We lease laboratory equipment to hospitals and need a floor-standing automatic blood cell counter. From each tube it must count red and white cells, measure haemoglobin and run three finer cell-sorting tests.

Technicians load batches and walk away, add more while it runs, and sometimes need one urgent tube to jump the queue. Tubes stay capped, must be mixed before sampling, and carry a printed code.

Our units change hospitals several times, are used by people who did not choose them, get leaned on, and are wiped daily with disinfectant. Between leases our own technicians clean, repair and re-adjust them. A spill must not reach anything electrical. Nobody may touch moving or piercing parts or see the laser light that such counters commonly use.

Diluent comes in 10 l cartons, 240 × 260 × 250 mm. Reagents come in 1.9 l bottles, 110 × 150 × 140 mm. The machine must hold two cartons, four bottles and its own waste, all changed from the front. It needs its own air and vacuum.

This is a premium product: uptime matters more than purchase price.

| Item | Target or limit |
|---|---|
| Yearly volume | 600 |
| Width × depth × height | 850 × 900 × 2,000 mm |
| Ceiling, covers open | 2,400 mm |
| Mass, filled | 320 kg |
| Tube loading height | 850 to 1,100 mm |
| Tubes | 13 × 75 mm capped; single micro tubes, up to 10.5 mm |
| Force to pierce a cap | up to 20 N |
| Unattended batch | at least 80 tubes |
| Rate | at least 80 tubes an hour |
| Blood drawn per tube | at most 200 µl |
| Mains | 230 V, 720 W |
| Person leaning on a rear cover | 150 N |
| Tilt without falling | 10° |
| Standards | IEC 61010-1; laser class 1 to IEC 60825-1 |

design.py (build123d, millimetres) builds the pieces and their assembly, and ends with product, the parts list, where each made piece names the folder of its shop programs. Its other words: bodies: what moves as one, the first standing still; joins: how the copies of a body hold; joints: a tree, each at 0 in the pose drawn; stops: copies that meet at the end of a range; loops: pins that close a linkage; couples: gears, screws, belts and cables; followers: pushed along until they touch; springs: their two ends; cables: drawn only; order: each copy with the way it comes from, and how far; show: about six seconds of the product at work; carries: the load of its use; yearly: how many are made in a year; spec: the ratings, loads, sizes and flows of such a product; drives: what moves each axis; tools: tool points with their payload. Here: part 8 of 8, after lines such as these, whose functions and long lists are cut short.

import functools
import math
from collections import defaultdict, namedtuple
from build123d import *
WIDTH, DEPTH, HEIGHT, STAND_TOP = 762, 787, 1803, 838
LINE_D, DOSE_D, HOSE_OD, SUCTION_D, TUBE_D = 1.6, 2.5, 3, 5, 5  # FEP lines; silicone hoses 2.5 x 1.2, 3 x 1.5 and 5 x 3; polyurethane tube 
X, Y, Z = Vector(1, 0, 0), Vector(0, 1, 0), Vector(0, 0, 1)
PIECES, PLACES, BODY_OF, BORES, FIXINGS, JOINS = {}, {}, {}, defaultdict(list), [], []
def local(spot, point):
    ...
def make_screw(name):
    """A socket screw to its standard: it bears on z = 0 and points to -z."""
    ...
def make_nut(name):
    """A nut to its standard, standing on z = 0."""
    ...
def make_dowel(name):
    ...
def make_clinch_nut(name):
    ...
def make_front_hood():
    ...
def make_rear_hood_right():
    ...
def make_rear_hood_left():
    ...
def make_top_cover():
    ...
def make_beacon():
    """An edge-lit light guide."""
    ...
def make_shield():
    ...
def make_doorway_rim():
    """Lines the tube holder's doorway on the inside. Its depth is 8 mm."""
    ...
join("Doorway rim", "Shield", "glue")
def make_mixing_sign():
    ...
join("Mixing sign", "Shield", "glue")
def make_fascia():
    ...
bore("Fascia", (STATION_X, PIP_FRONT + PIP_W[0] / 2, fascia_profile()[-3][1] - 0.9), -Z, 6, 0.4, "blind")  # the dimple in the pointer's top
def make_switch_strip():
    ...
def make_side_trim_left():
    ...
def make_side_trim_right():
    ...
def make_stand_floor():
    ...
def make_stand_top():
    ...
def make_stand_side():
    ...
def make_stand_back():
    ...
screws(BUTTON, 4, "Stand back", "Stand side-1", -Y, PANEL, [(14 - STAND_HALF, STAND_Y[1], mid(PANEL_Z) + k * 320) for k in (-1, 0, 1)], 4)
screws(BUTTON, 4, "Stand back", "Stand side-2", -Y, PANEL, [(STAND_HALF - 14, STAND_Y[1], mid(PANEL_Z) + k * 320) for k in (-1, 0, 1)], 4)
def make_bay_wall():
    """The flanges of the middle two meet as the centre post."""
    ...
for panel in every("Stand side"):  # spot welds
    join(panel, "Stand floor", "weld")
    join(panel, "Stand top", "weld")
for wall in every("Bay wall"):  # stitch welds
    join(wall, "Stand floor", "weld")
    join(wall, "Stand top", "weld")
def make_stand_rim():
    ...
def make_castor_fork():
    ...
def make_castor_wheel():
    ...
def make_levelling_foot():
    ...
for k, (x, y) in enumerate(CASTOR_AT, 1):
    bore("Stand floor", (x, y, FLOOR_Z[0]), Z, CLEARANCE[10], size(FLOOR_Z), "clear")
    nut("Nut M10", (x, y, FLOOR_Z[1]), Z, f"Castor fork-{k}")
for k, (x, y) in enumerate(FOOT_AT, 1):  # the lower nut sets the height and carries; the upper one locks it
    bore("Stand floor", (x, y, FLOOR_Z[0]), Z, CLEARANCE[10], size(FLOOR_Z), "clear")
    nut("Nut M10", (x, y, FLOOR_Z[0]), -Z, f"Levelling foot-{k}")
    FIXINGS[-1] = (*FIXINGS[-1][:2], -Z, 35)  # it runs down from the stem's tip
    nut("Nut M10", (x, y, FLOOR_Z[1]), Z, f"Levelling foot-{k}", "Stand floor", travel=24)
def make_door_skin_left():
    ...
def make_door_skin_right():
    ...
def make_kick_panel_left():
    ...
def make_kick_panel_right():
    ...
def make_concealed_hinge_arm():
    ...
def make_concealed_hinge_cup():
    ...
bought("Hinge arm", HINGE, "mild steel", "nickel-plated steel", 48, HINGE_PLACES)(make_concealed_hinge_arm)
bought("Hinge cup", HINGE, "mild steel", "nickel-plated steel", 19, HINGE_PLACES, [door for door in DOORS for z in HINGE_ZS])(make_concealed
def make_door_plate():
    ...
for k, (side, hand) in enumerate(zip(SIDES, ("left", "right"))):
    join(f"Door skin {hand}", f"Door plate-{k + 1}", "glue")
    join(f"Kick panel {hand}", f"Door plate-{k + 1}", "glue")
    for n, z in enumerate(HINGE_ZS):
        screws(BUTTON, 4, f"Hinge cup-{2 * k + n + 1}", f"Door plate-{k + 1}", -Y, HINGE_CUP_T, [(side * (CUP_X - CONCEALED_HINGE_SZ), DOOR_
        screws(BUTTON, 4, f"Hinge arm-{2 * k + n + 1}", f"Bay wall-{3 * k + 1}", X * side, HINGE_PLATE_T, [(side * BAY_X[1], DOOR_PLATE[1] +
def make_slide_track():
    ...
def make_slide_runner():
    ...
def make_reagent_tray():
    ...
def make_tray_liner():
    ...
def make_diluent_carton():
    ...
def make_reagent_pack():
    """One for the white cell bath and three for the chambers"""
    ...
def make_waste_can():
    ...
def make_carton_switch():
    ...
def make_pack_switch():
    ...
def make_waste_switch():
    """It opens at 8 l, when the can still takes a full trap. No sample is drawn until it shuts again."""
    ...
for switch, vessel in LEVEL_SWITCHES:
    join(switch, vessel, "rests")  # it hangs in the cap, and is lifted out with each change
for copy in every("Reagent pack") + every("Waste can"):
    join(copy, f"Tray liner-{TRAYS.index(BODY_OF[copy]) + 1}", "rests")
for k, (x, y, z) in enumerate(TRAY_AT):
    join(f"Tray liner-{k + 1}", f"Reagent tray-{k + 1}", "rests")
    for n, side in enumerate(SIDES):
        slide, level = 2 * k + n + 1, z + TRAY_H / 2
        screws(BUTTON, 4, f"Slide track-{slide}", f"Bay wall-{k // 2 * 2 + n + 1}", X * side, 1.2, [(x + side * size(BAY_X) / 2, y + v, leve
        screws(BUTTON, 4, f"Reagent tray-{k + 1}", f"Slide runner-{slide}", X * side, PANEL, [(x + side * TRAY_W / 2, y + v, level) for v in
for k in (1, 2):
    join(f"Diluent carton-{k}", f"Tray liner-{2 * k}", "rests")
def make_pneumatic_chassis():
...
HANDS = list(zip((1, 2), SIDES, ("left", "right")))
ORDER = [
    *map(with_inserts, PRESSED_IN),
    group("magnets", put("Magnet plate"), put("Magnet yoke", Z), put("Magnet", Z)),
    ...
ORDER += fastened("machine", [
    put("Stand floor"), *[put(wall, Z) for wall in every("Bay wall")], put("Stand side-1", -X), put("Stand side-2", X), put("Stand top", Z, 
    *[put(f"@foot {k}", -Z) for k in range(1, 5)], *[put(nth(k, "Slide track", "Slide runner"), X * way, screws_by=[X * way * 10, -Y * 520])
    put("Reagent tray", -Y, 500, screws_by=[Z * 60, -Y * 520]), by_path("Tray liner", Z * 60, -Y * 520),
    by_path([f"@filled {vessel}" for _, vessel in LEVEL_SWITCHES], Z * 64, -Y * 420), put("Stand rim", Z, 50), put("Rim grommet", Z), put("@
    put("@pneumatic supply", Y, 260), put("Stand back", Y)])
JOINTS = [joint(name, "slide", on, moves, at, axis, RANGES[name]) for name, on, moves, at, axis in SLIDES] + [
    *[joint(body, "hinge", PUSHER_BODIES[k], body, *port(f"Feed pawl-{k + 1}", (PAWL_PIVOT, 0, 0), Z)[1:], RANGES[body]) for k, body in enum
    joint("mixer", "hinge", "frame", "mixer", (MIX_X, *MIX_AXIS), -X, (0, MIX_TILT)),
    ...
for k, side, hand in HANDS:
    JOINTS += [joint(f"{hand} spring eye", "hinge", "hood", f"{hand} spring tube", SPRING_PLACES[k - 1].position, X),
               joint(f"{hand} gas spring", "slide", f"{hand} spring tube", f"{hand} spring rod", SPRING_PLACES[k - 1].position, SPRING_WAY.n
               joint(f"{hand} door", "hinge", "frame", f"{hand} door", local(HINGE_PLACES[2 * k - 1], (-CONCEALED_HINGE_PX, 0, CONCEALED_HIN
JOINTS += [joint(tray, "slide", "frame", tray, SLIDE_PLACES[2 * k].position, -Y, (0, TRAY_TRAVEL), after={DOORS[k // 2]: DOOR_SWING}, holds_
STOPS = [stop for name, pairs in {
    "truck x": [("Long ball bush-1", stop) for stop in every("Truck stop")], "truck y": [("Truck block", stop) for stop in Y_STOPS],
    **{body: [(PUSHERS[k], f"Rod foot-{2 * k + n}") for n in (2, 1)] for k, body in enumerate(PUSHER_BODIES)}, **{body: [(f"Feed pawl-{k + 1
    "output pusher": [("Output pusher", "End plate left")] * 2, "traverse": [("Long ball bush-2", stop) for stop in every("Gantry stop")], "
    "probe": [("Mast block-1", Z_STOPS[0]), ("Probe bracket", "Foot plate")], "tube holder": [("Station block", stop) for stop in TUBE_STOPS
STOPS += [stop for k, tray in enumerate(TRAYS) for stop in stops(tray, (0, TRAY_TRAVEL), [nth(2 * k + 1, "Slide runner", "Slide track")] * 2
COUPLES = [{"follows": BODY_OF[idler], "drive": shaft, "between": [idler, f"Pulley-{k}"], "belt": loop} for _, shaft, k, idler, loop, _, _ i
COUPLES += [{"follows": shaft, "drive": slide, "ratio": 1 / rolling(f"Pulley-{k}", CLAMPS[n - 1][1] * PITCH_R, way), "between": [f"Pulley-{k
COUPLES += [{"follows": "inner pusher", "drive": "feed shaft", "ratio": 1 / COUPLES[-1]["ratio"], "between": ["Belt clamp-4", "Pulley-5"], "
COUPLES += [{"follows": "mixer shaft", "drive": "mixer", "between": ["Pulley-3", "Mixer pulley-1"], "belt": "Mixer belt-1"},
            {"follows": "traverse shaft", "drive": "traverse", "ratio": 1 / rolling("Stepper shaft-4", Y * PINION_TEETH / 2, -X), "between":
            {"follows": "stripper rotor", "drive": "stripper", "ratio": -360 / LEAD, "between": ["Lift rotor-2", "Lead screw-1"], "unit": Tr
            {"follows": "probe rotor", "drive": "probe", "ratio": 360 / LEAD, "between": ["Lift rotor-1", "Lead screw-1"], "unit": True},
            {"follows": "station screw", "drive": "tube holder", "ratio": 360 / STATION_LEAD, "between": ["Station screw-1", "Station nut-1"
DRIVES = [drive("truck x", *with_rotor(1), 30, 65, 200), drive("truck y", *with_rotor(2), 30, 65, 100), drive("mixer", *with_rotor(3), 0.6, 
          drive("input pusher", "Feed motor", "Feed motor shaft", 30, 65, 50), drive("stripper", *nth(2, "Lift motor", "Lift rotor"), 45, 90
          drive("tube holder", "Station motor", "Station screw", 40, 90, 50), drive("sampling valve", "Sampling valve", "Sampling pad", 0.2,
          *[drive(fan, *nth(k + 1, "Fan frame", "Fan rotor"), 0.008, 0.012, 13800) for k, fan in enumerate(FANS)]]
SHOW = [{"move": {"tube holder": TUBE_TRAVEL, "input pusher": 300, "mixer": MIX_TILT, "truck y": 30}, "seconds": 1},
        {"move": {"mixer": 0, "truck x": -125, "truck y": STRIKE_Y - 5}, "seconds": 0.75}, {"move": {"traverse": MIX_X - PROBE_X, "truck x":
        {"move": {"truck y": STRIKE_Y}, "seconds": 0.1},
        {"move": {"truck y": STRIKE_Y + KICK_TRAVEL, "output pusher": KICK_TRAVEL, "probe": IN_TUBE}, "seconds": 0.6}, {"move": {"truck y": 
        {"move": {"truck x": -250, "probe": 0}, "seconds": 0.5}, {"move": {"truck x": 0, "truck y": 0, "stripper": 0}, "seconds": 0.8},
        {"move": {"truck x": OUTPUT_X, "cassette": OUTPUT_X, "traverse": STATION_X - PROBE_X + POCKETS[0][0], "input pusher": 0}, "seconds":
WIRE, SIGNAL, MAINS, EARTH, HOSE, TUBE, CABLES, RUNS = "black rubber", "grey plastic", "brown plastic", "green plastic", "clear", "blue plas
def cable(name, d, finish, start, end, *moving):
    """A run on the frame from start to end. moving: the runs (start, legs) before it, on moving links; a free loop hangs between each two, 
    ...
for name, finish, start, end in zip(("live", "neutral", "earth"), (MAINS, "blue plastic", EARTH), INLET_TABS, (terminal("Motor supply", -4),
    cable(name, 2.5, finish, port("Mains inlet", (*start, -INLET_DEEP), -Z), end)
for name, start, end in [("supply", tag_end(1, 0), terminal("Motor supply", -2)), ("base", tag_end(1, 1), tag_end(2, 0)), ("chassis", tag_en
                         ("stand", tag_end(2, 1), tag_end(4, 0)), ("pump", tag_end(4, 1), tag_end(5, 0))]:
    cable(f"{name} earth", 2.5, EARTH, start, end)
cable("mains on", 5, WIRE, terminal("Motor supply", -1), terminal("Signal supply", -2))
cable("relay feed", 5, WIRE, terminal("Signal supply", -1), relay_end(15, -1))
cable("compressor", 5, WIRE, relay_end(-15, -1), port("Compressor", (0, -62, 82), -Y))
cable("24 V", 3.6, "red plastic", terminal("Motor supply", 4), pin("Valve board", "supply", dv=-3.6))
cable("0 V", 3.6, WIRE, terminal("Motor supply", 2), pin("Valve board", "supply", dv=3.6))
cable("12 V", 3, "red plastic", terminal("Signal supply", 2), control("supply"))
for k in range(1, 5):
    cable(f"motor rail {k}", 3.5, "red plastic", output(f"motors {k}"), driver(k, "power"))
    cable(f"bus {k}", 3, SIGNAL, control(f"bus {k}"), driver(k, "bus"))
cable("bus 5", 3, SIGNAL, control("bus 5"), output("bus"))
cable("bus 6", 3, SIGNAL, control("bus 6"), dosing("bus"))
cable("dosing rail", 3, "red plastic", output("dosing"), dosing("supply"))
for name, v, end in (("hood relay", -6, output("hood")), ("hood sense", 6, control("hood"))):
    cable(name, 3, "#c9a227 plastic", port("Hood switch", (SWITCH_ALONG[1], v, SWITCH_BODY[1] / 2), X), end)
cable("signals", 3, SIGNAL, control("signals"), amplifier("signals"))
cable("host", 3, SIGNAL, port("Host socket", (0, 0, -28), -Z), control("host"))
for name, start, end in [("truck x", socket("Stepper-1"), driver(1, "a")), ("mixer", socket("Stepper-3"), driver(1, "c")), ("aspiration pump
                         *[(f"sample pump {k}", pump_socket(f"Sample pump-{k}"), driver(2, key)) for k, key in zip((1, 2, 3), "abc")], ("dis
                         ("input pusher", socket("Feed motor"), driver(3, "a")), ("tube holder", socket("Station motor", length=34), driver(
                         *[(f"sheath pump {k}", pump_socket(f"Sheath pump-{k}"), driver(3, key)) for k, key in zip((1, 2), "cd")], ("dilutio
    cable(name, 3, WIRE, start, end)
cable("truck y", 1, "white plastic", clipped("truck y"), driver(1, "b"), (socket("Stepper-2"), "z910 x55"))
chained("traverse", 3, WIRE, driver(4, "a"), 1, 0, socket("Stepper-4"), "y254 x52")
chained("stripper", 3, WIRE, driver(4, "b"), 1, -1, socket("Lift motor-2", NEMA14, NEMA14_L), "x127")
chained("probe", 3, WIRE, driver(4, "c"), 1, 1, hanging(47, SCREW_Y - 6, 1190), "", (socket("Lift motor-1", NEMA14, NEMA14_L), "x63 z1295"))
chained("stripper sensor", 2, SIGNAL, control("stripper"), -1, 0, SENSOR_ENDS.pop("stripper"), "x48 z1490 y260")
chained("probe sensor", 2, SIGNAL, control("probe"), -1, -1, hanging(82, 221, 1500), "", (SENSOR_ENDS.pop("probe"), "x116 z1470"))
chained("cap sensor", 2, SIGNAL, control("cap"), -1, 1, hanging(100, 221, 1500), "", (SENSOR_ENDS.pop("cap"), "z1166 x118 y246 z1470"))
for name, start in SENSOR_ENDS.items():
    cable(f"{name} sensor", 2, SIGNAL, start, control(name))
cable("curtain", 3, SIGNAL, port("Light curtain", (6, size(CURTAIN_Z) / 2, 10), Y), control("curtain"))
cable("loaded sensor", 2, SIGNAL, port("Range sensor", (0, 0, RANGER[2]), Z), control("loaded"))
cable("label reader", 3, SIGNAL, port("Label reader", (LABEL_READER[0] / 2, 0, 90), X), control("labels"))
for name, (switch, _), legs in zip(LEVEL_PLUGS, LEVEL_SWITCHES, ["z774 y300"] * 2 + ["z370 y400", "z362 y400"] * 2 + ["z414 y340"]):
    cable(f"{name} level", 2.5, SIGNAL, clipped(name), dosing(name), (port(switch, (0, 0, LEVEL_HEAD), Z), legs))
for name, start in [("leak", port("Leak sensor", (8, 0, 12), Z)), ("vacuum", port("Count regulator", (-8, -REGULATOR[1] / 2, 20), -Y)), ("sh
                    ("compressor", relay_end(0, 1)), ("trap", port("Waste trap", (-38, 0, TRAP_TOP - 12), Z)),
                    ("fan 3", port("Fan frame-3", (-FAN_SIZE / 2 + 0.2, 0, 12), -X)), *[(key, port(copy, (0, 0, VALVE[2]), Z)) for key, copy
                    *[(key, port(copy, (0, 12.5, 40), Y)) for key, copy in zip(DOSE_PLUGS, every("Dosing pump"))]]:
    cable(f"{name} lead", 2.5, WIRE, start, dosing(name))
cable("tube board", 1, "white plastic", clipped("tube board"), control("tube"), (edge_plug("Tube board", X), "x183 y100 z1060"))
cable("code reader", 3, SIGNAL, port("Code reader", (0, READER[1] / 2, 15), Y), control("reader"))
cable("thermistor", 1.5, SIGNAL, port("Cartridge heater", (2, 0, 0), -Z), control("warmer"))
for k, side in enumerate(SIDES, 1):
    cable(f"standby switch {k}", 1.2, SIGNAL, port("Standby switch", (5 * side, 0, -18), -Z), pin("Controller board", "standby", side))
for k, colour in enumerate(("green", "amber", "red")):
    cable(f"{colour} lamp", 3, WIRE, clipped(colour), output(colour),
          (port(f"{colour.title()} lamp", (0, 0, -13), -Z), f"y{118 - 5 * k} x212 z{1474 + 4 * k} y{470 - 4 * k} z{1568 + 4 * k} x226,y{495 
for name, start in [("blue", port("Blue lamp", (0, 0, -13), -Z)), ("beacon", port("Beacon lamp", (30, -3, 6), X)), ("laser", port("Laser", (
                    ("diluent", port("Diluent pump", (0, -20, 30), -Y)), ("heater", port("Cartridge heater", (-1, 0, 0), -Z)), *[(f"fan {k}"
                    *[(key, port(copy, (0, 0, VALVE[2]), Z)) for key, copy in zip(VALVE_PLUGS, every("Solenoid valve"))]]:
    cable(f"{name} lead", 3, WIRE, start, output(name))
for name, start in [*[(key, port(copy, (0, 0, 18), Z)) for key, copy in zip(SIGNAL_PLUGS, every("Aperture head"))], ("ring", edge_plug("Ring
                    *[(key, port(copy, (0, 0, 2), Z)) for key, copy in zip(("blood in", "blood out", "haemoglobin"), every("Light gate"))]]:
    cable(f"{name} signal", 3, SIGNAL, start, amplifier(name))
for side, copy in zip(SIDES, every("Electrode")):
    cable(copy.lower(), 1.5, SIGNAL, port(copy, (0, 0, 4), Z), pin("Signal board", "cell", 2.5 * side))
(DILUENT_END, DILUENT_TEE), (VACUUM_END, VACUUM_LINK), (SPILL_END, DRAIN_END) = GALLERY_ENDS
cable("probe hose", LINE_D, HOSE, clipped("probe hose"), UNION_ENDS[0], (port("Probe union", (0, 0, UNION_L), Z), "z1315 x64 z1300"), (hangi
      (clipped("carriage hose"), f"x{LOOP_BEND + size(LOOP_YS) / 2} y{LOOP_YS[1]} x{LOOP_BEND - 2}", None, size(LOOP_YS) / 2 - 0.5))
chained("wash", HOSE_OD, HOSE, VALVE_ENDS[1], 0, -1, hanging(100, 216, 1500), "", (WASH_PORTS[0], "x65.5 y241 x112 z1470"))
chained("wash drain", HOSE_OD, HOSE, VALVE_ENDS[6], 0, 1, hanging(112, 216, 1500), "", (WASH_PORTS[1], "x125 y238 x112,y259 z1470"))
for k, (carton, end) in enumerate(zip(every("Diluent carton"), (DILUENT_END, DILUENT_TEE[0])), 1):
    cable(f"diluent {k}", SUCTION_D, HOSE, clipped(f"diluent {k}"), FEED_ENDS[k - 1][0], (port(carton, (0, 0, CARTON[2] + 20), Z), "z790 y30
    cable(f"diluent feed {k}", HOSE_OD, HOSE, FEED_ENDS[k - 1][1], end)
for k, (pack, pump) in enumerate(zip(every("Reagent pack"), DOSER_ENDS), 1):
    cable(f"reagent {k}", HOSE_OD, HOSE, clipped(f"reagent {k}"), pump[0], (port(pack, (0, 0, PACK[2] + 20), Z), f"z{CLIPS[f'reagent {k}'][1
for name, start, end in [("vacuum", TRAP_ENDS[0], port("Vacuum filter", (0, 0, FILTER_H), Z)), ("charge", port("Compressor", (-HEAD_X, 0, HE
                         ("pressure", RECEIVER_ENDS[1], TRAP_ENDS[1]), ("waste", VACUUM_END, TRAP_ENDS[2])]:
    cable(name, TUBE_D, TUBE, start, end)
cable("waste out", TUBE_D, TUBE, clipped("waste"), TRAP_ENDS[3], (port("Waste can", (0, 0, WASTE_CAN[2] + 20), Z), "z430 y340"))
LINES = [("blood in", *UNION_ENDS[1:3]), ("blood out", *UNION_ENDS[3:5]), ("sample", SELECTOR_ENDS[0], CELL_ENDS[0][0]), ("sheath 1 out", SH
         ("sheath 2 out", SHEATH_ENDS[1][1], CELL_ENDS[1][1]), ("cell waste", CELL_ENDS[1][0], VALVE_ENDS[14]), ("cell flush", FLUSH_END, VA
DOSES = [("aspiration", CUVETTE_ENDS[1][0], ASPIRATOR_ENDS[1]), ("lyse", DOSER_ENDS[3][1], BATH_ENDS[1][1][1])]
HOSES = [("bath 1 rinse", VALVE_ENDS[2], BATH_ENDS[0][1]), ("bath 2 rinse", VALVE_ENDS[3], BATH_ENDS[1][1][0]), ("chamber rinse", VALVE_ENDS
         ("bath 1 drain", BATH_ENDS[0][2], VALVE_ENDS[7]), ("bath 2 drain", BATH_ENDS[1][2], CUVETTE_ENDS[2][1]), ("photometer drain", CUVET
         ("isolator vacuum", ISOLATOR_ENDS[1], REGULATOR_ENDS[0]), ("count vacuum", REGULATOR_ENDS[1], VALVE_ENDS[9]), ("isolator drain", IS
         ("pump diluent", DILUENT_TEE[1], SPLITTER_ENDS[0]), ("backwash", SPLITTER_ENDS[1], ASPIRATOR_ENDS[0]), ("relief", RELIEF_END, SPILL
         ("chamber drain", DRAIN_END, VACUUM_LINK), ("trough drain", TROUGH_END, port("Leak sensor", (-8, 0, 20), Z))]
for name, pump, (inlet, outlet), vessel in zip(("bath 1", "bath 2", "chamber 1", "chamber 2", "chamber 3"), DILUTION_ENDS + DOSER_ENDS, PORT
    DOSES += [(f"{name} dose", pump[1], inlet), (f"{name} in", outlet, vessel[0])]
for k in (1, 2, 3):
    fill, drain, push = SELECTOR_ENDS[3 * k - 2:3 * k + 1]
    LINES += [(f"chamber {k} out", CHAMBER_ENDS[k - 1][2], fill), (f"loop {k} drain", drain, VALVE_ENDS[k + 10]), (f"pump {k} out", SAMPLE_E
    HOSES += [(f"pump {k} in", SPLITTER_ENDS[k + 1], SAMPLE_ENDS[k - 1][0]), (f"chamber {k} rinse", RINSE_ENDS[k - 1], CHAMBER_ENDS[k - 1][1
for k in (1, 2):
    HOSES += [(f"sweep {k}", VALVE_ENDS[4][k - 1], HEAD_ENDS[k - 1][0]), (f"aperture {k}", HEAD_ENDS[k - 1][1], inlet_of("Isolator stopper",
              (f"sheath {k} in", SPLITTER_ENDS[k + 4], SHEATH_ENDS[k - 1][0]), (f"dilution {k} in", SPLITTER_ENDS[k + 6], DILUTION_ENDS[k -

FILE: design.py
for d, runs in ((LINE_D, LINES), (DOSE_D, DOSES), (HOSE_OD, HOSES)):
    for name, start, end in runs:
        cable(name, d, HOSE, start, end)

def copies(name, piece):
    return [spot * piece for spot in PLACES[name]]


if __name__ == "__main__":
    assembly = Compound(children=[
        *copies("Front hood", make_front_hood()),  # Front hood
        *copies("Rear hood right", make_rear_hood_right()),  # Rear hood right
        *copies("Rear hood left", make_rear_hood_left()),  # Rear hood left
        *copies("Top cover", make_top_cover()),  # Top cover
        *copies("Beacon", make_beacon()),  # Beacon
        *copies("Shield", make_shield()),  # Shield
        *copies("Doorway rim", make_doorway_rim()),  # Doorway rim
        *copies("Mixing sign", make_mixing_sign()),  # Mixing sign
        *copies("Fascia", make_fascia()),  # Fascia
        *copies("Switch strip", make_switch_strip()),  # Switch strip
        *copies("Side trim left", make_side_trim_left()),  # Side trim left
        *copies("Side trim right", make_side_trim_right()),  # Side trim right
        *copies("Stand floor", make_stand_floor()),  # Stand floor
        *copies("Stand top", make_stand_top()),  # Stand top
        *copies("Stand side", make_stand_side()),  # Stand side
        *copies("Stand back", make_stand_back()),  # Stand back
        *copies("Bay wall", make_bay_wall()),  # Bay wall
        *copies("Stand rim", make_stand_rim()),  # Stand rim
        *copies("Castor fork", make_castor_fork()),  # Castor fork
        *copies("Castor wheel", make_castor_wheel()),  # Castor wheel
        *copies("Levelling foot", make_levelling_foot()),  # Levelling foot
        *copies("Door skin left", make_door_skin_left()),  # Door skin left
        *copies("Door skin right", make_door_skin_right()),  # Door skin right
        *copies("Kick panel left", make_kick_panel_left()),  # Kick panel left
        *copies("Kick panel right", make_kick_panel_right()),  # Kick panel right
        *copies("Hinge arm", make_concealed_hinge_arm()),  # Hinge arm
        *copies("Hinge cup", make_concealed_hinge_cup()),  # Hinge cup
        *copies("Door plate", make_door_plate()),  # Door plate
        *copies("Slide track", make_slide_track()),  # Slide track
        *copies("Slide runner", make_slide_runner()),  # Slide runner
        *copies("Reagent tray", make_reagent_tray()),  # Reagent tray
        *copies("Tray liner", make_tray_liner()),  # Tray liner
        *copies("Diluent carton", make_diluent_carton()),  # Diluent carton
        *copies("Reagent pack", make_reagent_pack()),  # Reagent pack
        *copies("Waste can", make_waste_can()),  # Waste can
        *copies("Carton switch", make_carton_switch()),  # Carton switch
        *copies("Pack switch", make_pack_switch()),  # Pack switch
        *copies("Waste switch", make_waste_switch()),  # Waste switch
        *copies("Pneumatic chassis", make_pneumatic_chassis()),  # Pneumatic chassis
        *copies("Pneumatic cover", make_pneumatic_cover()),  # Pneumatic cover
        *copies("Pneumatic partition", make_pneumatic_partition()),  # Pneumatic partition
        *copies("Rubber foot", make_rubber_foot()),  # Rubber foot
        *copies("Compressor", make_compressor()),  # Compressor
        *copies("Vacuum filter", make_vacuum_filter()),  # Vacuum filter
        *copies("Waste trap", make_waste_trap()),  # Waste trap
        *copies("Inlet check valve", make_inlet_check_valve()),  # Inlet check valve
        *copies("Outlet check valve", make_outlet_check_valve()),  # Outlet check valve
        *copies("Air receiver", make_air_receiver()),  # Air receiver
        *copies("Spill valve", make_spill_valve()),  # Spill valve
        *copies("Pump relay", make_pump_relay()),  # Pump relay
        *copies("Base pan", make_base_pan()),  # Base pan
        *copies("Leg", make_leg()),  # Leg
        *copies("Shelf", make_shelf()),  # Shelf
        *copies("Chassis wall", make_chassis_wall()),  # Chassis wall
        *copies("Bulkhead", make_bulkhead()),  # Bulkhead
        *copies("Rear panel", make_rear_panel()),  # Rear panel
        *copies("Rear rail", make_rear_rail()),  # Rear rail
        *copies("Rear cleat", make_rear_cleat()),  # Rear cleat
        *copies("Alignment hatch", make_alignment_hatch()),  # Alignment hatch
        *copies("Grommet", make_grommet()),  # Grommet
        *copies("Base grommet", make_base_grommet()),  # Base grommet
        *copies("Shelf grommet", make_shelf_grommet()),  # Shelf grommet
        *copies("Rim grommet", make_rim_grommet()),  # Rim grommet
        *copies("Pump grommet", make_pump_grommet()),  # Pump grommet
        *copies("Shelf edging", make_shelf_edging()),  # Shelf edging
        *copies("Window edging", make_window_edging()),  # Window edging
        *copies("Cable entry", make_cable_entry()),  # Cable entry
        *copies("Cover block", make_cover_block()),  # Cover block
        *copies("Fascia block", make_fascia_block()),  # Fascia block
        *copies("Cover rib", make_cover_rib()),  # Cover rib
        *copies("Wing rib", make_wing_rib()),  # Wing rib
        *copies("Hood arm", make_hood_arm()),  # Hood arm
        *copies("Gas spring tube", make_gas_spring_tube()),  # Gas spring tube
        *copies("Gas spring rod", make_gas_spring_rod()),  # Gas spring rod
        *copies("Hood boss", make_hood_boss()),  # Hood boss
        *copies("Key boss", make_key_boss()),  # Key boss
        *copies("Hood key", make_hood_key()),  # Hood key
        *copies("Hood switch", make_hood_switch()),  # Hood switch
        *copies("Shield strap", make_shield_strap()),  # Shield strap
        *copies("Green lamp", make_green_lamp()),  # Green lamp
        *copies("Amber lamp", make_amber_lamp()),  # Amber lamp
        *copies("Red lamp", make_red_lamp()),  # Red lamp
        *copies("Blue lamp", make_blue_lamp()),  # Blue lamp
        *copies("Standby switch", make_standby_switch()),  # Standby switch
        *copies("End plate left", make_end_plate_left()),  # End plate left
        *copies("End plate right", make_end_plate_right()),  # End plate right
        *copies("Cross rail", make_cross_rail()),  # Cross rail
        *copies("Deck", make_deck()),  # Deck
        *copies("Truck rod", make_truck_rod()),  # Truck rod
        *copies("Rod clamp", make_rod_clamp()),  # Rod clamp
        *copies("Lane wall", make_lane_wall()),  # Lane wall
        *copies("Lane guide", make_lane_guide()),  # Lane guide
        *copies("Truck carriage", make_truck_carriage()),  # Truck carriage
        *copies("Motor plate", make_motor_plate()),  # Motor plate
        *copies("Idler plate", make_idler_plate()),  # Idler plate
        *copies("Truck rail", make_truck_rail()),  # Truck rail
        *copies("Truck block", make_truck_block()),  # Truck block
        *copies("Magnet plate", make_magnet_plate()),  # Magnet plate
        *copies("Magnet yoke", make_magnet_yoke()),  # Magnet yoke
        *copies("Magnet", make_magnet()),  # Magnet
        *copies("Input wall outer", make_input_wall_outer()),  # Input wall outer
        *copies("Input wall inner", make_input_wall_inner()),  # Input wall inner
        *copies("Output wall outer", make_output_wall_outer()),  # Output wall outer
        *copies("Output wall inner", make_output_wall_inner()),  # Output wall inner
        *copies("Buffer end", make_buffer_end()),  # Buffer end
        *copies("Key rib", make_key_rib()),  # Key rib
        *copies("Drive lid", make_drive_lid()),  # Drive lid
        *copies("Input pusher", make_input_pusher()),  # Input pusher
        *copies("Input pusher inner", make_input_pusher_inner()),  # Input pusher inner
        *copies("Feed pawl", make_feed_pawl()),  # Feed pawl
        *copies("Pawl spring", make_pawl_spring()),  # Pawl spring
        *copies("Feed rod", make_feed_rod()),  # Feed rod
        *copies("Rod foot", make_rod_foot()),  # Rod foot
        *copies("Feed motor", make_feed_motor()),  # Feed motor
        *copies("Feed motor shaft", make_feed_motor_shaft()),  # Feed motor shaft
        *copies("Cross shaft", make_cross_shaft()),  # Cross shaft
        *copies("Coupling", make_coupling()),  # Coupling
        *copies("Output rail", make_output_rail()),  # Output rail
        *copies("Output block", make_output_block()),  # Output block
        *copies("Output pusher", make_output_pusher()),  # Output pusher
        *copies("Spring pin", make_spring_pin()),  # Spring pin
        *copies("Return spring", make_return_spring()),  # Return spring
        *copies("Mixer cheek", make_mixer_cheek()),  # Mixer cheek
        *copies("Drip cover", make_drip_cover()),  # Drip cover
        *copies("Mixer shaft", make_mixer_shaft()),  # Mixer shaft
        *copies("Mixer hub", make_mixer_hub()),  # Mixer hub
        *copies("Mixer plate", make_mixer_plate()),  # Mixer plate
        *copies("Mixer tongue", make_mixer_tongue()),  # Mixer tongue
        *copies("Detent body", make_detent_body()),  # Detent body
        *copies("Detent ball", make_detent_ball()),  # Detent ball
        *copies("Bearing inner ring", make_bearing_inner_ring()),  # Bearing inner ring
        *copies("Bearing outer ring", make_bearing_outer_ring()),  # Bearing outer ring
        *copies("Cassette", make_cassette()),  # Cassette
        *copies("Tube gripper", make_tube_gripper()),  # Tube gripper
        *copies("Cassette insert", make_cassette_insert()),  # Cassette insert
        *copies("Cassette glide", make_cassette_glide()),  # Cassette glide
        *copies("Label reader", make_label_reader()),  # Label reader
        *copies("Curtain mirror", make_curtain_mirror()),  # Curtain mirror
        *copies("Light curtain", make_light_curtain()),  # Light curtain
        *copies("Curtain post", make_curtain_post()),  # Curtain post
        *copies("Gantry bracket", make_gantry_bracket()),  # Gantry bracket
        *copies("Gantry rod", make_gantry_rod()),  # Gantry rod
        *copies("Probe carriage", make_probe_carriage()),  # Probe carriage
        *copies("Traverse plate", make_traverse_plate()),  # Traverse plate
        *copies("Long ball bush", make_long_ball_bush()),  # Long ball bush
        *copies("Ball bush", make_ball_bush()),  # Ball bush
        *copies("Truck stop", make_truck_stop()),  # Truck stop
        *copies("Gantry stop", make_gantry_stop()),  # Gantry stop
        *copies("Pinion", make_pinion()),  # Pinion
        *copies("Rack", make_rack()),  # Rack
        *copies("Rack shim", make_rack_shim()),  # Rack shim
        *copies("Probe bracket", make_probe_bracket()),  # Probe bracket
        *copies("Lift bracket", make_lift_bracket()),  # Lift bracket
        *copies("Lift motor", make_lift_motor()),  # Lift motor
        *copies("Lift rotor", make_lift_rotor()),  # Lift rotor
        *copies("Lead screw", make_lead_screw()),  # Lead screw
        *copies("Mast", make_mast()),  # Mast
        *copies("Foot plate", make_foot_plate()),  # Foot plate
        *copies("Head plate", make_head_plate()),  # Head plate
        *copies("Mast rail", make_mast_rail()),  # Mast rail
        *copies("Mast block", make_mast_block()),  # Mast block
        *copies("Stripper foot", make_stripper_foot()),  # Stripper foot
        *copies("Foot washer", make_foot_washer()),  # Foot washer
        *copies("Foot spring", make_foot_spring()),  # Foot spring
        *copies("Probe", make_probe()),  # Probe
        *copies("Loop shelf", make_loop_shelf()),  # Loop shelf
        *copies("Line grommet", make_line_grommet()),  # Line grommet
        *copies("Chain lower run", make_chain_lower_run()),  # Chain lower run
        *copies("Chain upper run", make_chain_upper_run()),  # Chain upper run
        *copies("Chain post", make_chain_post()),  # Chain post
        *copies("Station bed", make_station_bed()),  # Station bed
        *copies("Station motor plate", make_station_motor_plate()),  # Station motor plate
        *copies("Station rail", make_station_rail()),  # Station rail
        *copies("Station block", make_station_block()),  # Station block
        *copies("Station motor", make_station_motor()),  # Station motor
        *copies("Station screw", make_station_screw()),  # Station screw
        *copies("Station nut", make_station_nut()),  # Station nut
        *copies("Nut block", make_nut_block()),  # Nut block
        *copies("Holder arm", make_holder_arm()),  # Holder arm
        *copies("Tube cradle", make_tube_cradle()),  # Tube cradle
        *copies("Cradle divider", make_cradle_divider()),  # Cradle divider
        *copies("Sensor post", make_sensor_post()),  # Sensor post
        *copies("Tube guard", make_tube_guard()),  # Tube guard
        *copies("Stepper", make_stepper()),  # Stepper
        *copies("Stepper shaft", make_stepper_shaft()),  # Stepper shaft
        *copies("Pulley", make_pulley()),  # Pulley
        *copies("Mixer pulley", make_mixer_pulley()),  # Mixer pulley
        *copies("Idler", make_idler()),  # Idler
        *copies("Truck belt", make_truck_belt()),  # Truck belt
        *copies("Carriage belt", make_carriage_belt()),  # Carriage belt
        *copies("Mixer belt", make_mixer_belt()),  # Mixer belt
        *copies("Feed belt", make_feed_belt()),  # Feed belt
        *copies("Belt clamp", make_belt_clamp()),  # Belt clamp
        *copies("Sampler frame", make_sampler_frame()),  # Sampler frame
        *copies("Drip trough", make_drip_trough()),  # Drip trough
        *copies("Drip tray", make_drip_tray()),  # Drip tray
        *copies("Leak sensor", make_leak_sensor()),  # Leak sensor
        *copies("Shelf dam", make_shelf_dam()),  # Shelf dam
        *copies("Sampling valve", make_sampling_valve()),  # Sampling valve
        *copies("Sampling pad", make_sampling_pad()),  # Sampling pad
        *copies("Photometer block", make_photometer_block()),  # Photometer block
        *copies("Sight tube", make_sight_tube()),  # Sight tube
        *copies("Cuvette", make_cuvette()),  # Cuvette
        *copies("Light gate", make_light_gate()),  # Light gate
        *copies("Tube union", make_tube_union()),  # Tube union
        *copies("Probe union", make_probe_union()),  # Probe union
        *copies("Code reader", make_code_reader()),  # Code reader
        *copies("Metering pump", make_metering_pump()),  # Metering pump
        *copies("Sample pump", make_sample_pump()),  # Sample pump
        *copies("Sheath pump", make_sheath_pump()),  # Sheath pump
        *copies("Dilution pump", make_dilution_pump()),  # Dilution pump
        *copies("Dosing pump", make_dosing_pump()),  # Dosing pump
        *copies("Chamber block", make_chamber_block()),  # Chamber block
        *copies("Mixing chamber", make_mixing_chamber()),  # Mixing chamber
        *copies("Cartridge heater", make_cartridge_heater()),  # Cartridge heater
        *copies("Chamber stopper", make_chamber_stopper()),  # Chamber stopper
        *copies("Counting bath", make_counting_bath()),  # Counting bath
        *copies("Aperture head", make_aperture_head()),  # Aperture head
        *copies("Bath stopper", make_bath_stopper()),  # Bath stopper
        *copies("Isolator chamber", make_isolator_chamber()),  # Isolator chamber
        *copies("Isolator stopper", make_isolator_stopper()),  # Isolator stopper
        *copies("Count regulator", make_count_regulator()),  # Count regulator
        *copies("Manifold", make_manifold()),  # Manifold
        *copies("Solenoid valve", make_solenoid_valve()),  # Solenoid valve
        *copies("Splitter", make_splitter()),  # Splitter
        *copies("Port block", make_port_block()),  # Port block
        *copies("Diluent pump", make_diluent_pump()),  # Diluent pump
        *copies("Distribution valve", make_distribution_valve()),  # Distribution valve
        *copies("Optical plate", make_optical_plate()),  # Optical plate
        *copies("Optic post", make_optic_post()),  # Optic post
        *copies("Cell yoke", make_cell_yoke()),  # Cell yoke
        *copies("Flow cell", make_flow_cell()),  # Flow cell
        *copies("Cell cap", make_cell_cap()),  # Cell cap
        *copies("Cell seal", make_cell_seal()),  # Cell seal
        *copies("Electrode", make_electrode()),  # Electrode
        *copies("Laser", make_laser()),  # Laser
        *copies("Lens", make_lens()),  # Lens
        *copies("Lens stage", make_lens_stage()),  # Lens stage
        *copies("Laser cover", make_laser_cover()),  # Laser cover
        *copies("Front screen", make_front_screen()),  # Front screen
        *copies("Rear screen", make_rear_screen()),  # Rear screen
        *copies("Motor board", make_motor_board()),  # Motor board
        *copies("Valve board", make_valve_board()),  # Valve board
        *copies("Dosing board", make_dosing_board()),  # Dosing board
        *copies("Controller board", make_controller_board()),  # Controller board
        *copies("Signal board", make_signal_board()),  # Signal board
        *copies("Ring board", make_ring_board()),  # Ring board
        *copies("Spot board", make_spot_board()),  # Spot board
        *copies("Tube board", make_tube_board()),  # Tube board
        *copies("Motor supply", make_motor_supply()),  # Motor supply
        *copies("Signal supply", make_signal_supply()),  # Signal supply
        *copies("Motor supply cover", make_motor_supply_cover()),  # Motor supply cover
        *copies("Signal supply cover", make_signal_supply_cover()),  # Signal supply cover
        *copies("Mains inlet", make_mains_inlet()),  # Mains inlet
        *copies("Inlet boot", make_inlet_boot()),  # Inlet boot
        *copies("Host socket", make_host_socket()),  # Host socket
        *copies("Earth stud", make_earth_stud()),  # Earth stud
        *copies("Earth tag", make_earth_tag()),  # Earth tag
        *copies("Fan frame", make_fan_frame()),  # Fan frame
        *copies("Fan rotor", make_fan_rotor()),  # Fan rotor
        *copies("Fan guard", make_fan_guard()),  # Fan guard
        *copies("Beacon lamp", make_beacon_lamp()),  # Beacon lamp
        *copies("Sensor block", make_sensor_block()),  # Sensor block
        *copies("Photo sensor", make_photo_sensor()),  # Photo sensor
        *copies("Pick-up sensor", make_pick_up_sensor()),  # Pick-up sensor
        *copies("Cap sensor", make_cap_sensor()),  # Cap sensor
        *copies("Range sensor", make_range_sensor()),  # Range sensor
        *copies("Cable clip", make_cable_clip()),  # Cable clip
        *copies("Barb", make_barb("Barb")),  # Barb
        *copies("Button screw M2.5x4", make_screw("Button screw M2.5x4")),  # Button screw M2.5x4
        *copies("Button screw M2.5x6", make_screw("Button screw M2.5x6")),  # Button screw M2.5x6
        *copies("Button screw M2.5x8", make_screw("Button screw M2.5x8")),  # Button screw M2.5x8
        *copies("Button screw M3x10", make_screw("Button screw M3x10")),  # Button screw M3x10
        *copies("Button screw M3x14", make_screw("Button screw M3x14")),  # Button screw M3x14
        *copies("Button screw M3x5", make_screw("Button screw M3x5")),  # Button screw M3x5
        *copies("Button screw M3x6", make_screw("Button screw M3x6")),  # Button screw M3x6
        *copies("Button screw M3x8", make_screw("Button screw M3x8")),  # Button screw M3x8
        *copies("Button screw M4x10", make_screw("Button screw M4x10")),  # Button screw M4x10
        *copies("Button screw M4x12", make_screw("Button screw M4x12")),  # Button screw M4x12
        *copies("Button screw M4x35", make_screw("Button screw M4x35")),  # Button screw M4x35
        *copies("Button screw M4x6", make_screw("Button screw M4x6")),  # Button screw M4x6
        *copies("Button screw M4x8", make_screw("Button screw M4x8")),  # Button screw M4x8
        *copies("Button screw M5x10", make_screw("Button screw M5x10")),  # Button screw M5x10
        *copies("Button screw M5x12", make_screw("Button screw M5x12")),  # Button screw M5x12
        *copies("Button screw M5x16", make_screw("Button screw M5x16")),  # Button screw M5x16
        *copies("Button screw M5x8", make_screw("Button screw M5x8")),  # Button screw M5x8
        *copies("Button screw M6x10", make_screw("Button screw M6x10")),  # Button screw M6x10
        *copies("Button screw M6x8", make_screw("Button screw M6x8")),  # Button screw M6x8
        *copies("Cap screw M2.5x10", make_screw("Cap screw M2.5x10")),  # Cap screw M2.5x10
        *copies("Cap screw M2.5x12", make_screw("Cap screw M2.5x12")),  # Cap screw M2.5x12
        *copies("Cap screw M2.5x14", make_screw("Cap screw M2.5x14")),  # Cap screw M2.5x14
        *copies("Cap screw M3x10", make_screw("Cap screw M3x10")),  # Cap screw M3x10
        *copies("Cap screw M3x12", make_screw("Cap screw M3x12")),  # Cap screw M3x12
        *copies("Cap screw M3x16", make_screw("Cap screw M3x16")),  # Cap screw M3x16
        *copies("Cap screw M3x30", make_screw("Cap screw M3x30")),  # Cap screw M3x30
        *copies("Cap screw M3x6", make_screw("Cap screw M3x6")),  # Cap screw M3x6
        *copies("Cap screw M3x8", make_screw("Cap screw M3x8")),  # Cap screw M3x8
        *copies("Cap screw M4x12", make_screw("Cap screw M4x12")),  # Cap screw M4x12
        *copies("Cap screw M4x16", make_screw("Cap screw M4x16")),  # Cap screw M4x16
        *copies("Cap screw M4x20", make_screw("Cap screw M4x20")),  # Cap screw M4x20
        *copies("Cap screw M5x10", make_screw("Cap screw M5x10")),  # Cap screw M5x10
        *copies("Cap screw M5x12", make_screw("Cap screw M5x12")),  # Cap screw M5x12
        *copies("Cap screw M5x16", make_screw("Cap screw M5x16")),  # Cap screw M5x16
        *copies("Cap screw M5x20", make_screw("Cap screw M5x20")),  # Cap screw M5x20
        *copies("Cap screw M5x35", make_screw("Cap screw M5x35")),  # Cap screw M5x35
        *copies("Cap screw M6x12", make_screw("Cap screw M6x12")),  # Cap screw M6x12
        *copies("Cap screw M6x16", make_screw("Cap screw M6x16")),  # Cap screw M6x16
        *copies("Cap screw M8x25", make_screw("Cap screw M8x25")),  # Cap screw M8x25
        *copies("Clinch nut M3", make_clinch_nut("Clinch nut M3")),  # Clinch nut M3
        *copies("Clinch nut M4", make_clinch_nut("Clinch nut M4")),  # Clinch nut M4
        *copies("Clinch nut M5", make_clinch_nut("Clinch nut M5")),  # Clinch nut M5
        *copies("Collar 16x5.3x6", make_ring("Collar 16x5.3x6")),  # Collar 16x5.3x6
        *copies("Collar 22x5.3x16", make_ring("Collar 22x5.3x16")),  # Collar 22x5.3x16
        *copies("Collar 22x8.4x5", make_ring("Collar 22x8.4x5")),  # Collar 22x8.4x5
        *copies("Countersunk screw M2.5x10", make_screw("Countersunk screw M2.5x10")),  # Countersunk screw M2.5x10
        *copies("Countersunk screw M2.5x6", make_screw("Countersunk screw M2.5x6")),  # Countersunk screw M2.5x6
        *copies("Countersunk screw M2.5x8", make_screw("Countersunk screw M2.5x8")),  # Countersunk screw M2.5x8
        *copies("Countersunk screw M3x10", make_screw("Countersunk screw M3x10")),  # Countersunk screw M3x10
        *copies("Countersunk screw M3x8", make_screw("Countersunk screw M3x8")),  # Countersunk screw M3x8
        *copies("Countersunk screw M4x12", make_screw("Countersunk screw M4x12")),  # Countersunk screw M4x12
        *copies("Dowel 3x10", make_dowel("Dowel 3x10")),  # Dowel 3x10
        *copies("Dowel 4x12", make_dowel("Dowel 4x12")),  # Dowel 4x12
        *copies("Ferrule nut", make_barb("Ferrule nut")),  # Ferrule nut
        *copies("Flanged screw M3x8", make_screw("Flanged screw M3x8")),  # Flanged screw M3x8
        *copies("Lock nut M4", make_nut("Lock nut M4")),  # Lock nut M4
        *copies("Nozzle nut", make_barb("Nozzle nut")),  # Nozzle nut
        *copies("Nut M10", make_nut("Nut M10")),  # Nut M10
        *copies("Nut M5", make_nut("Nut M5")),  # Nut M5
        *copies("Nut M8", make_nut("Nut M8")),  # Nut M8
        *copies("Port plug", make_barb("Port plug")),  # Port plug
        *copies("Pressure sensor", make_barb("Pressure sensor")),  # Pressure sensor
        *copies("Push-in fitting", make_barb("Push-in fitting")),  # Push-in fitting
        *copies("Relief valve", make_barb("Relief valve")),  # Relief valve
        *copies("Sensor nut M5", make_nut("Sensor nut M5")),  # Sensor nut M5
        *copies("Set screw M3x12", make_screw("Set screw M3x12")),  # Set screw M3x12
        *copies("Set screw M3x4", make_screw("Set screw M3x4")),  # Set screw M3x4
        *copies("Set screw M3x5", make_screw("Set screw M3x5")),  # Set screw M3x5
        *copies("Set screw M3x8", make_screw("Set screw M3x8")),  # Set screw M3x8
        *copies("Set screw M4x16", make_screw("Set screw M4x16")),  # Set screw M4x16
        *copies("Set screw M4x5", make_screw("Set screw M4x5")),  # Set screw M4x5
        *copies("Set screw M4x6", make_screw("Set screw M4x6")),  # Set screw M4x6
        *copies("Set screw M4x8", make_screw("Set screw M4x8")),  # Set screw M4x8
        *copies("Shoulder screw 4x4", make_shoulder_screw("Shoulder screw 4x4")),  # Shoulder screw 4x4
        *copies("Shoulder screw 5x10", make_shoulder_screw("Shoulder screw 5x10")),  # Shoulder screw 5x10
        *copies("Sleeve 12x8.4x6", make_ring("Sleeve 12x8.4x6")),  # Sleeve 12x8.4x6
        *copies("Sleeve 8x5.3x5", make_ring("Sleeve 8x5.3x5")),  # Sleeve 8x5.3x5
        *copies("Sleeve 8x5.3x6", make_ring("Sleeve 8x5.3x6")),  # Sleeve 8x5.3x6
        *copies("Spacer 3x3", make_spacer("Spacer 3x3")),  # Spacer 3x3
        *copies("Standoff M3x10", make_standoff("Standoff M3x10")),  # Standoff M3x10
        *copies("Standoff M3x20", make_standoff("Standoff M3x20")),  # Standoff M3x20
        *copies("Standoff M3x40", make_standoff("Standoff M3x40")),  # Standoff M3x40
        *copies("Standoff M3x8", make_standoff("Standoff M3x8")),  # Standoff M3x8
        *copies("Sweep choke", make_barb("Sweep choke")),  # Sweep choke
        *copies("Tee barb", make_barb("Tee barb")),  # Tee barb
        *copies("Thin nut M4", make_nut("Thin nut M4")),  # Thin nut M4
        *copies("Thin nut M5", make_nut("Thin nut M5")),  # Thin nut M5
        *copies("Wash choke", make_barb("Wash choke")),  # Wash choke
        *copies("Washer 10x5.3x1", make_ring("Washer 10x5.3x1")),  # Washer 10x5.3x1
        *copies("Washer 16x8.4x1.6", make_ring("Washer 16x8.4x1.6")),  # Washer 16x8.4x1.6
    ])

product = {
    "name": "Blood cell counter on its floor stand", "yearly": 600, "pieces": PIECES,
    "bodies": {body: [copy for copy, on in BODY_OF.items() if on == body] for body in dict.fromkeys(["frame", *BODY_OF.values()])},
    "joins": JOINS, "joints": JOINTS, "stops": STOPS, "couples": COUPLES, "drives": DRIVES, "order": ORDER, "show": SHOW,
    "loops": [{"between": [f"{hand} spring rod", "frame"], "at": [side * SPRING_X, *at_pivot(ANCHOR)], "axis": list(X)} for _, side, hand in HANDS],
    "springs": [{"copy": "Return spring-1", "from": ["output pusher", list(KICK_SEAT.position)], "to": ["frame", list(local(KICK_SEAT, Z * KICK_SPRING[1]))]},
                {"copy": "Foot spring-1", "from": ["foot", list(FOOT_SPRING_AT.position)], "to": ["stripper", list(local(FOOT_SPRING_AT, Z * FOOT_SPRING_L))]},
                *[{"copy": f"Pawl spring-{k + 1}", "from": [PUSHER_BODIES[k], list(spot.position)], "to": [PAWL_BODIES[k], list(local(spot, Z * PAWL_SPRING[1]))]} for k, spot in enumerate(PAWL_SPRING_PLACES)]],
    "followers": [{"joint": "detent ball", "between": ["Detent ball-1", "Cassette-1"], "toward": -1}],
    "cables": CABLES,
    "tools": [{"on": "Probe-1", "at": [PROBE_X, PROBE_Y, NEEDLE_Z[0]], "payload_kg": 2},
              {"on": "Mixer plate-1", "at": [MIX_X, MIX_Y, TONGUE_Z], "payload_kg": 0.15}, {"on": "Input pusher-1", "at": [LANE_X, FEED_FACE, FEED_Z], "payload_kg": 3}],
    "carries": [{"on": ["Tray liner-1"], "newtons": 120}],
    "spec": {"size": [WIDTH, DEPTH, HEIGHT], "grams": 261500, "volts": 230, "watts": 720,
             "hot": {"Cartridge heater-1": 60},  # it keeps its block at 40 C
             "flows": [{"of": "water", "bar": 0.5, "in": list(a[1] - a[2]), "out": list(b[1] - b[2]), "bore": 1} for a, b in [(DILUENT_END, DILUENT_TEE[1]), SPLITTER_ENDS[:2]]]},  # the diluent, a saline
}
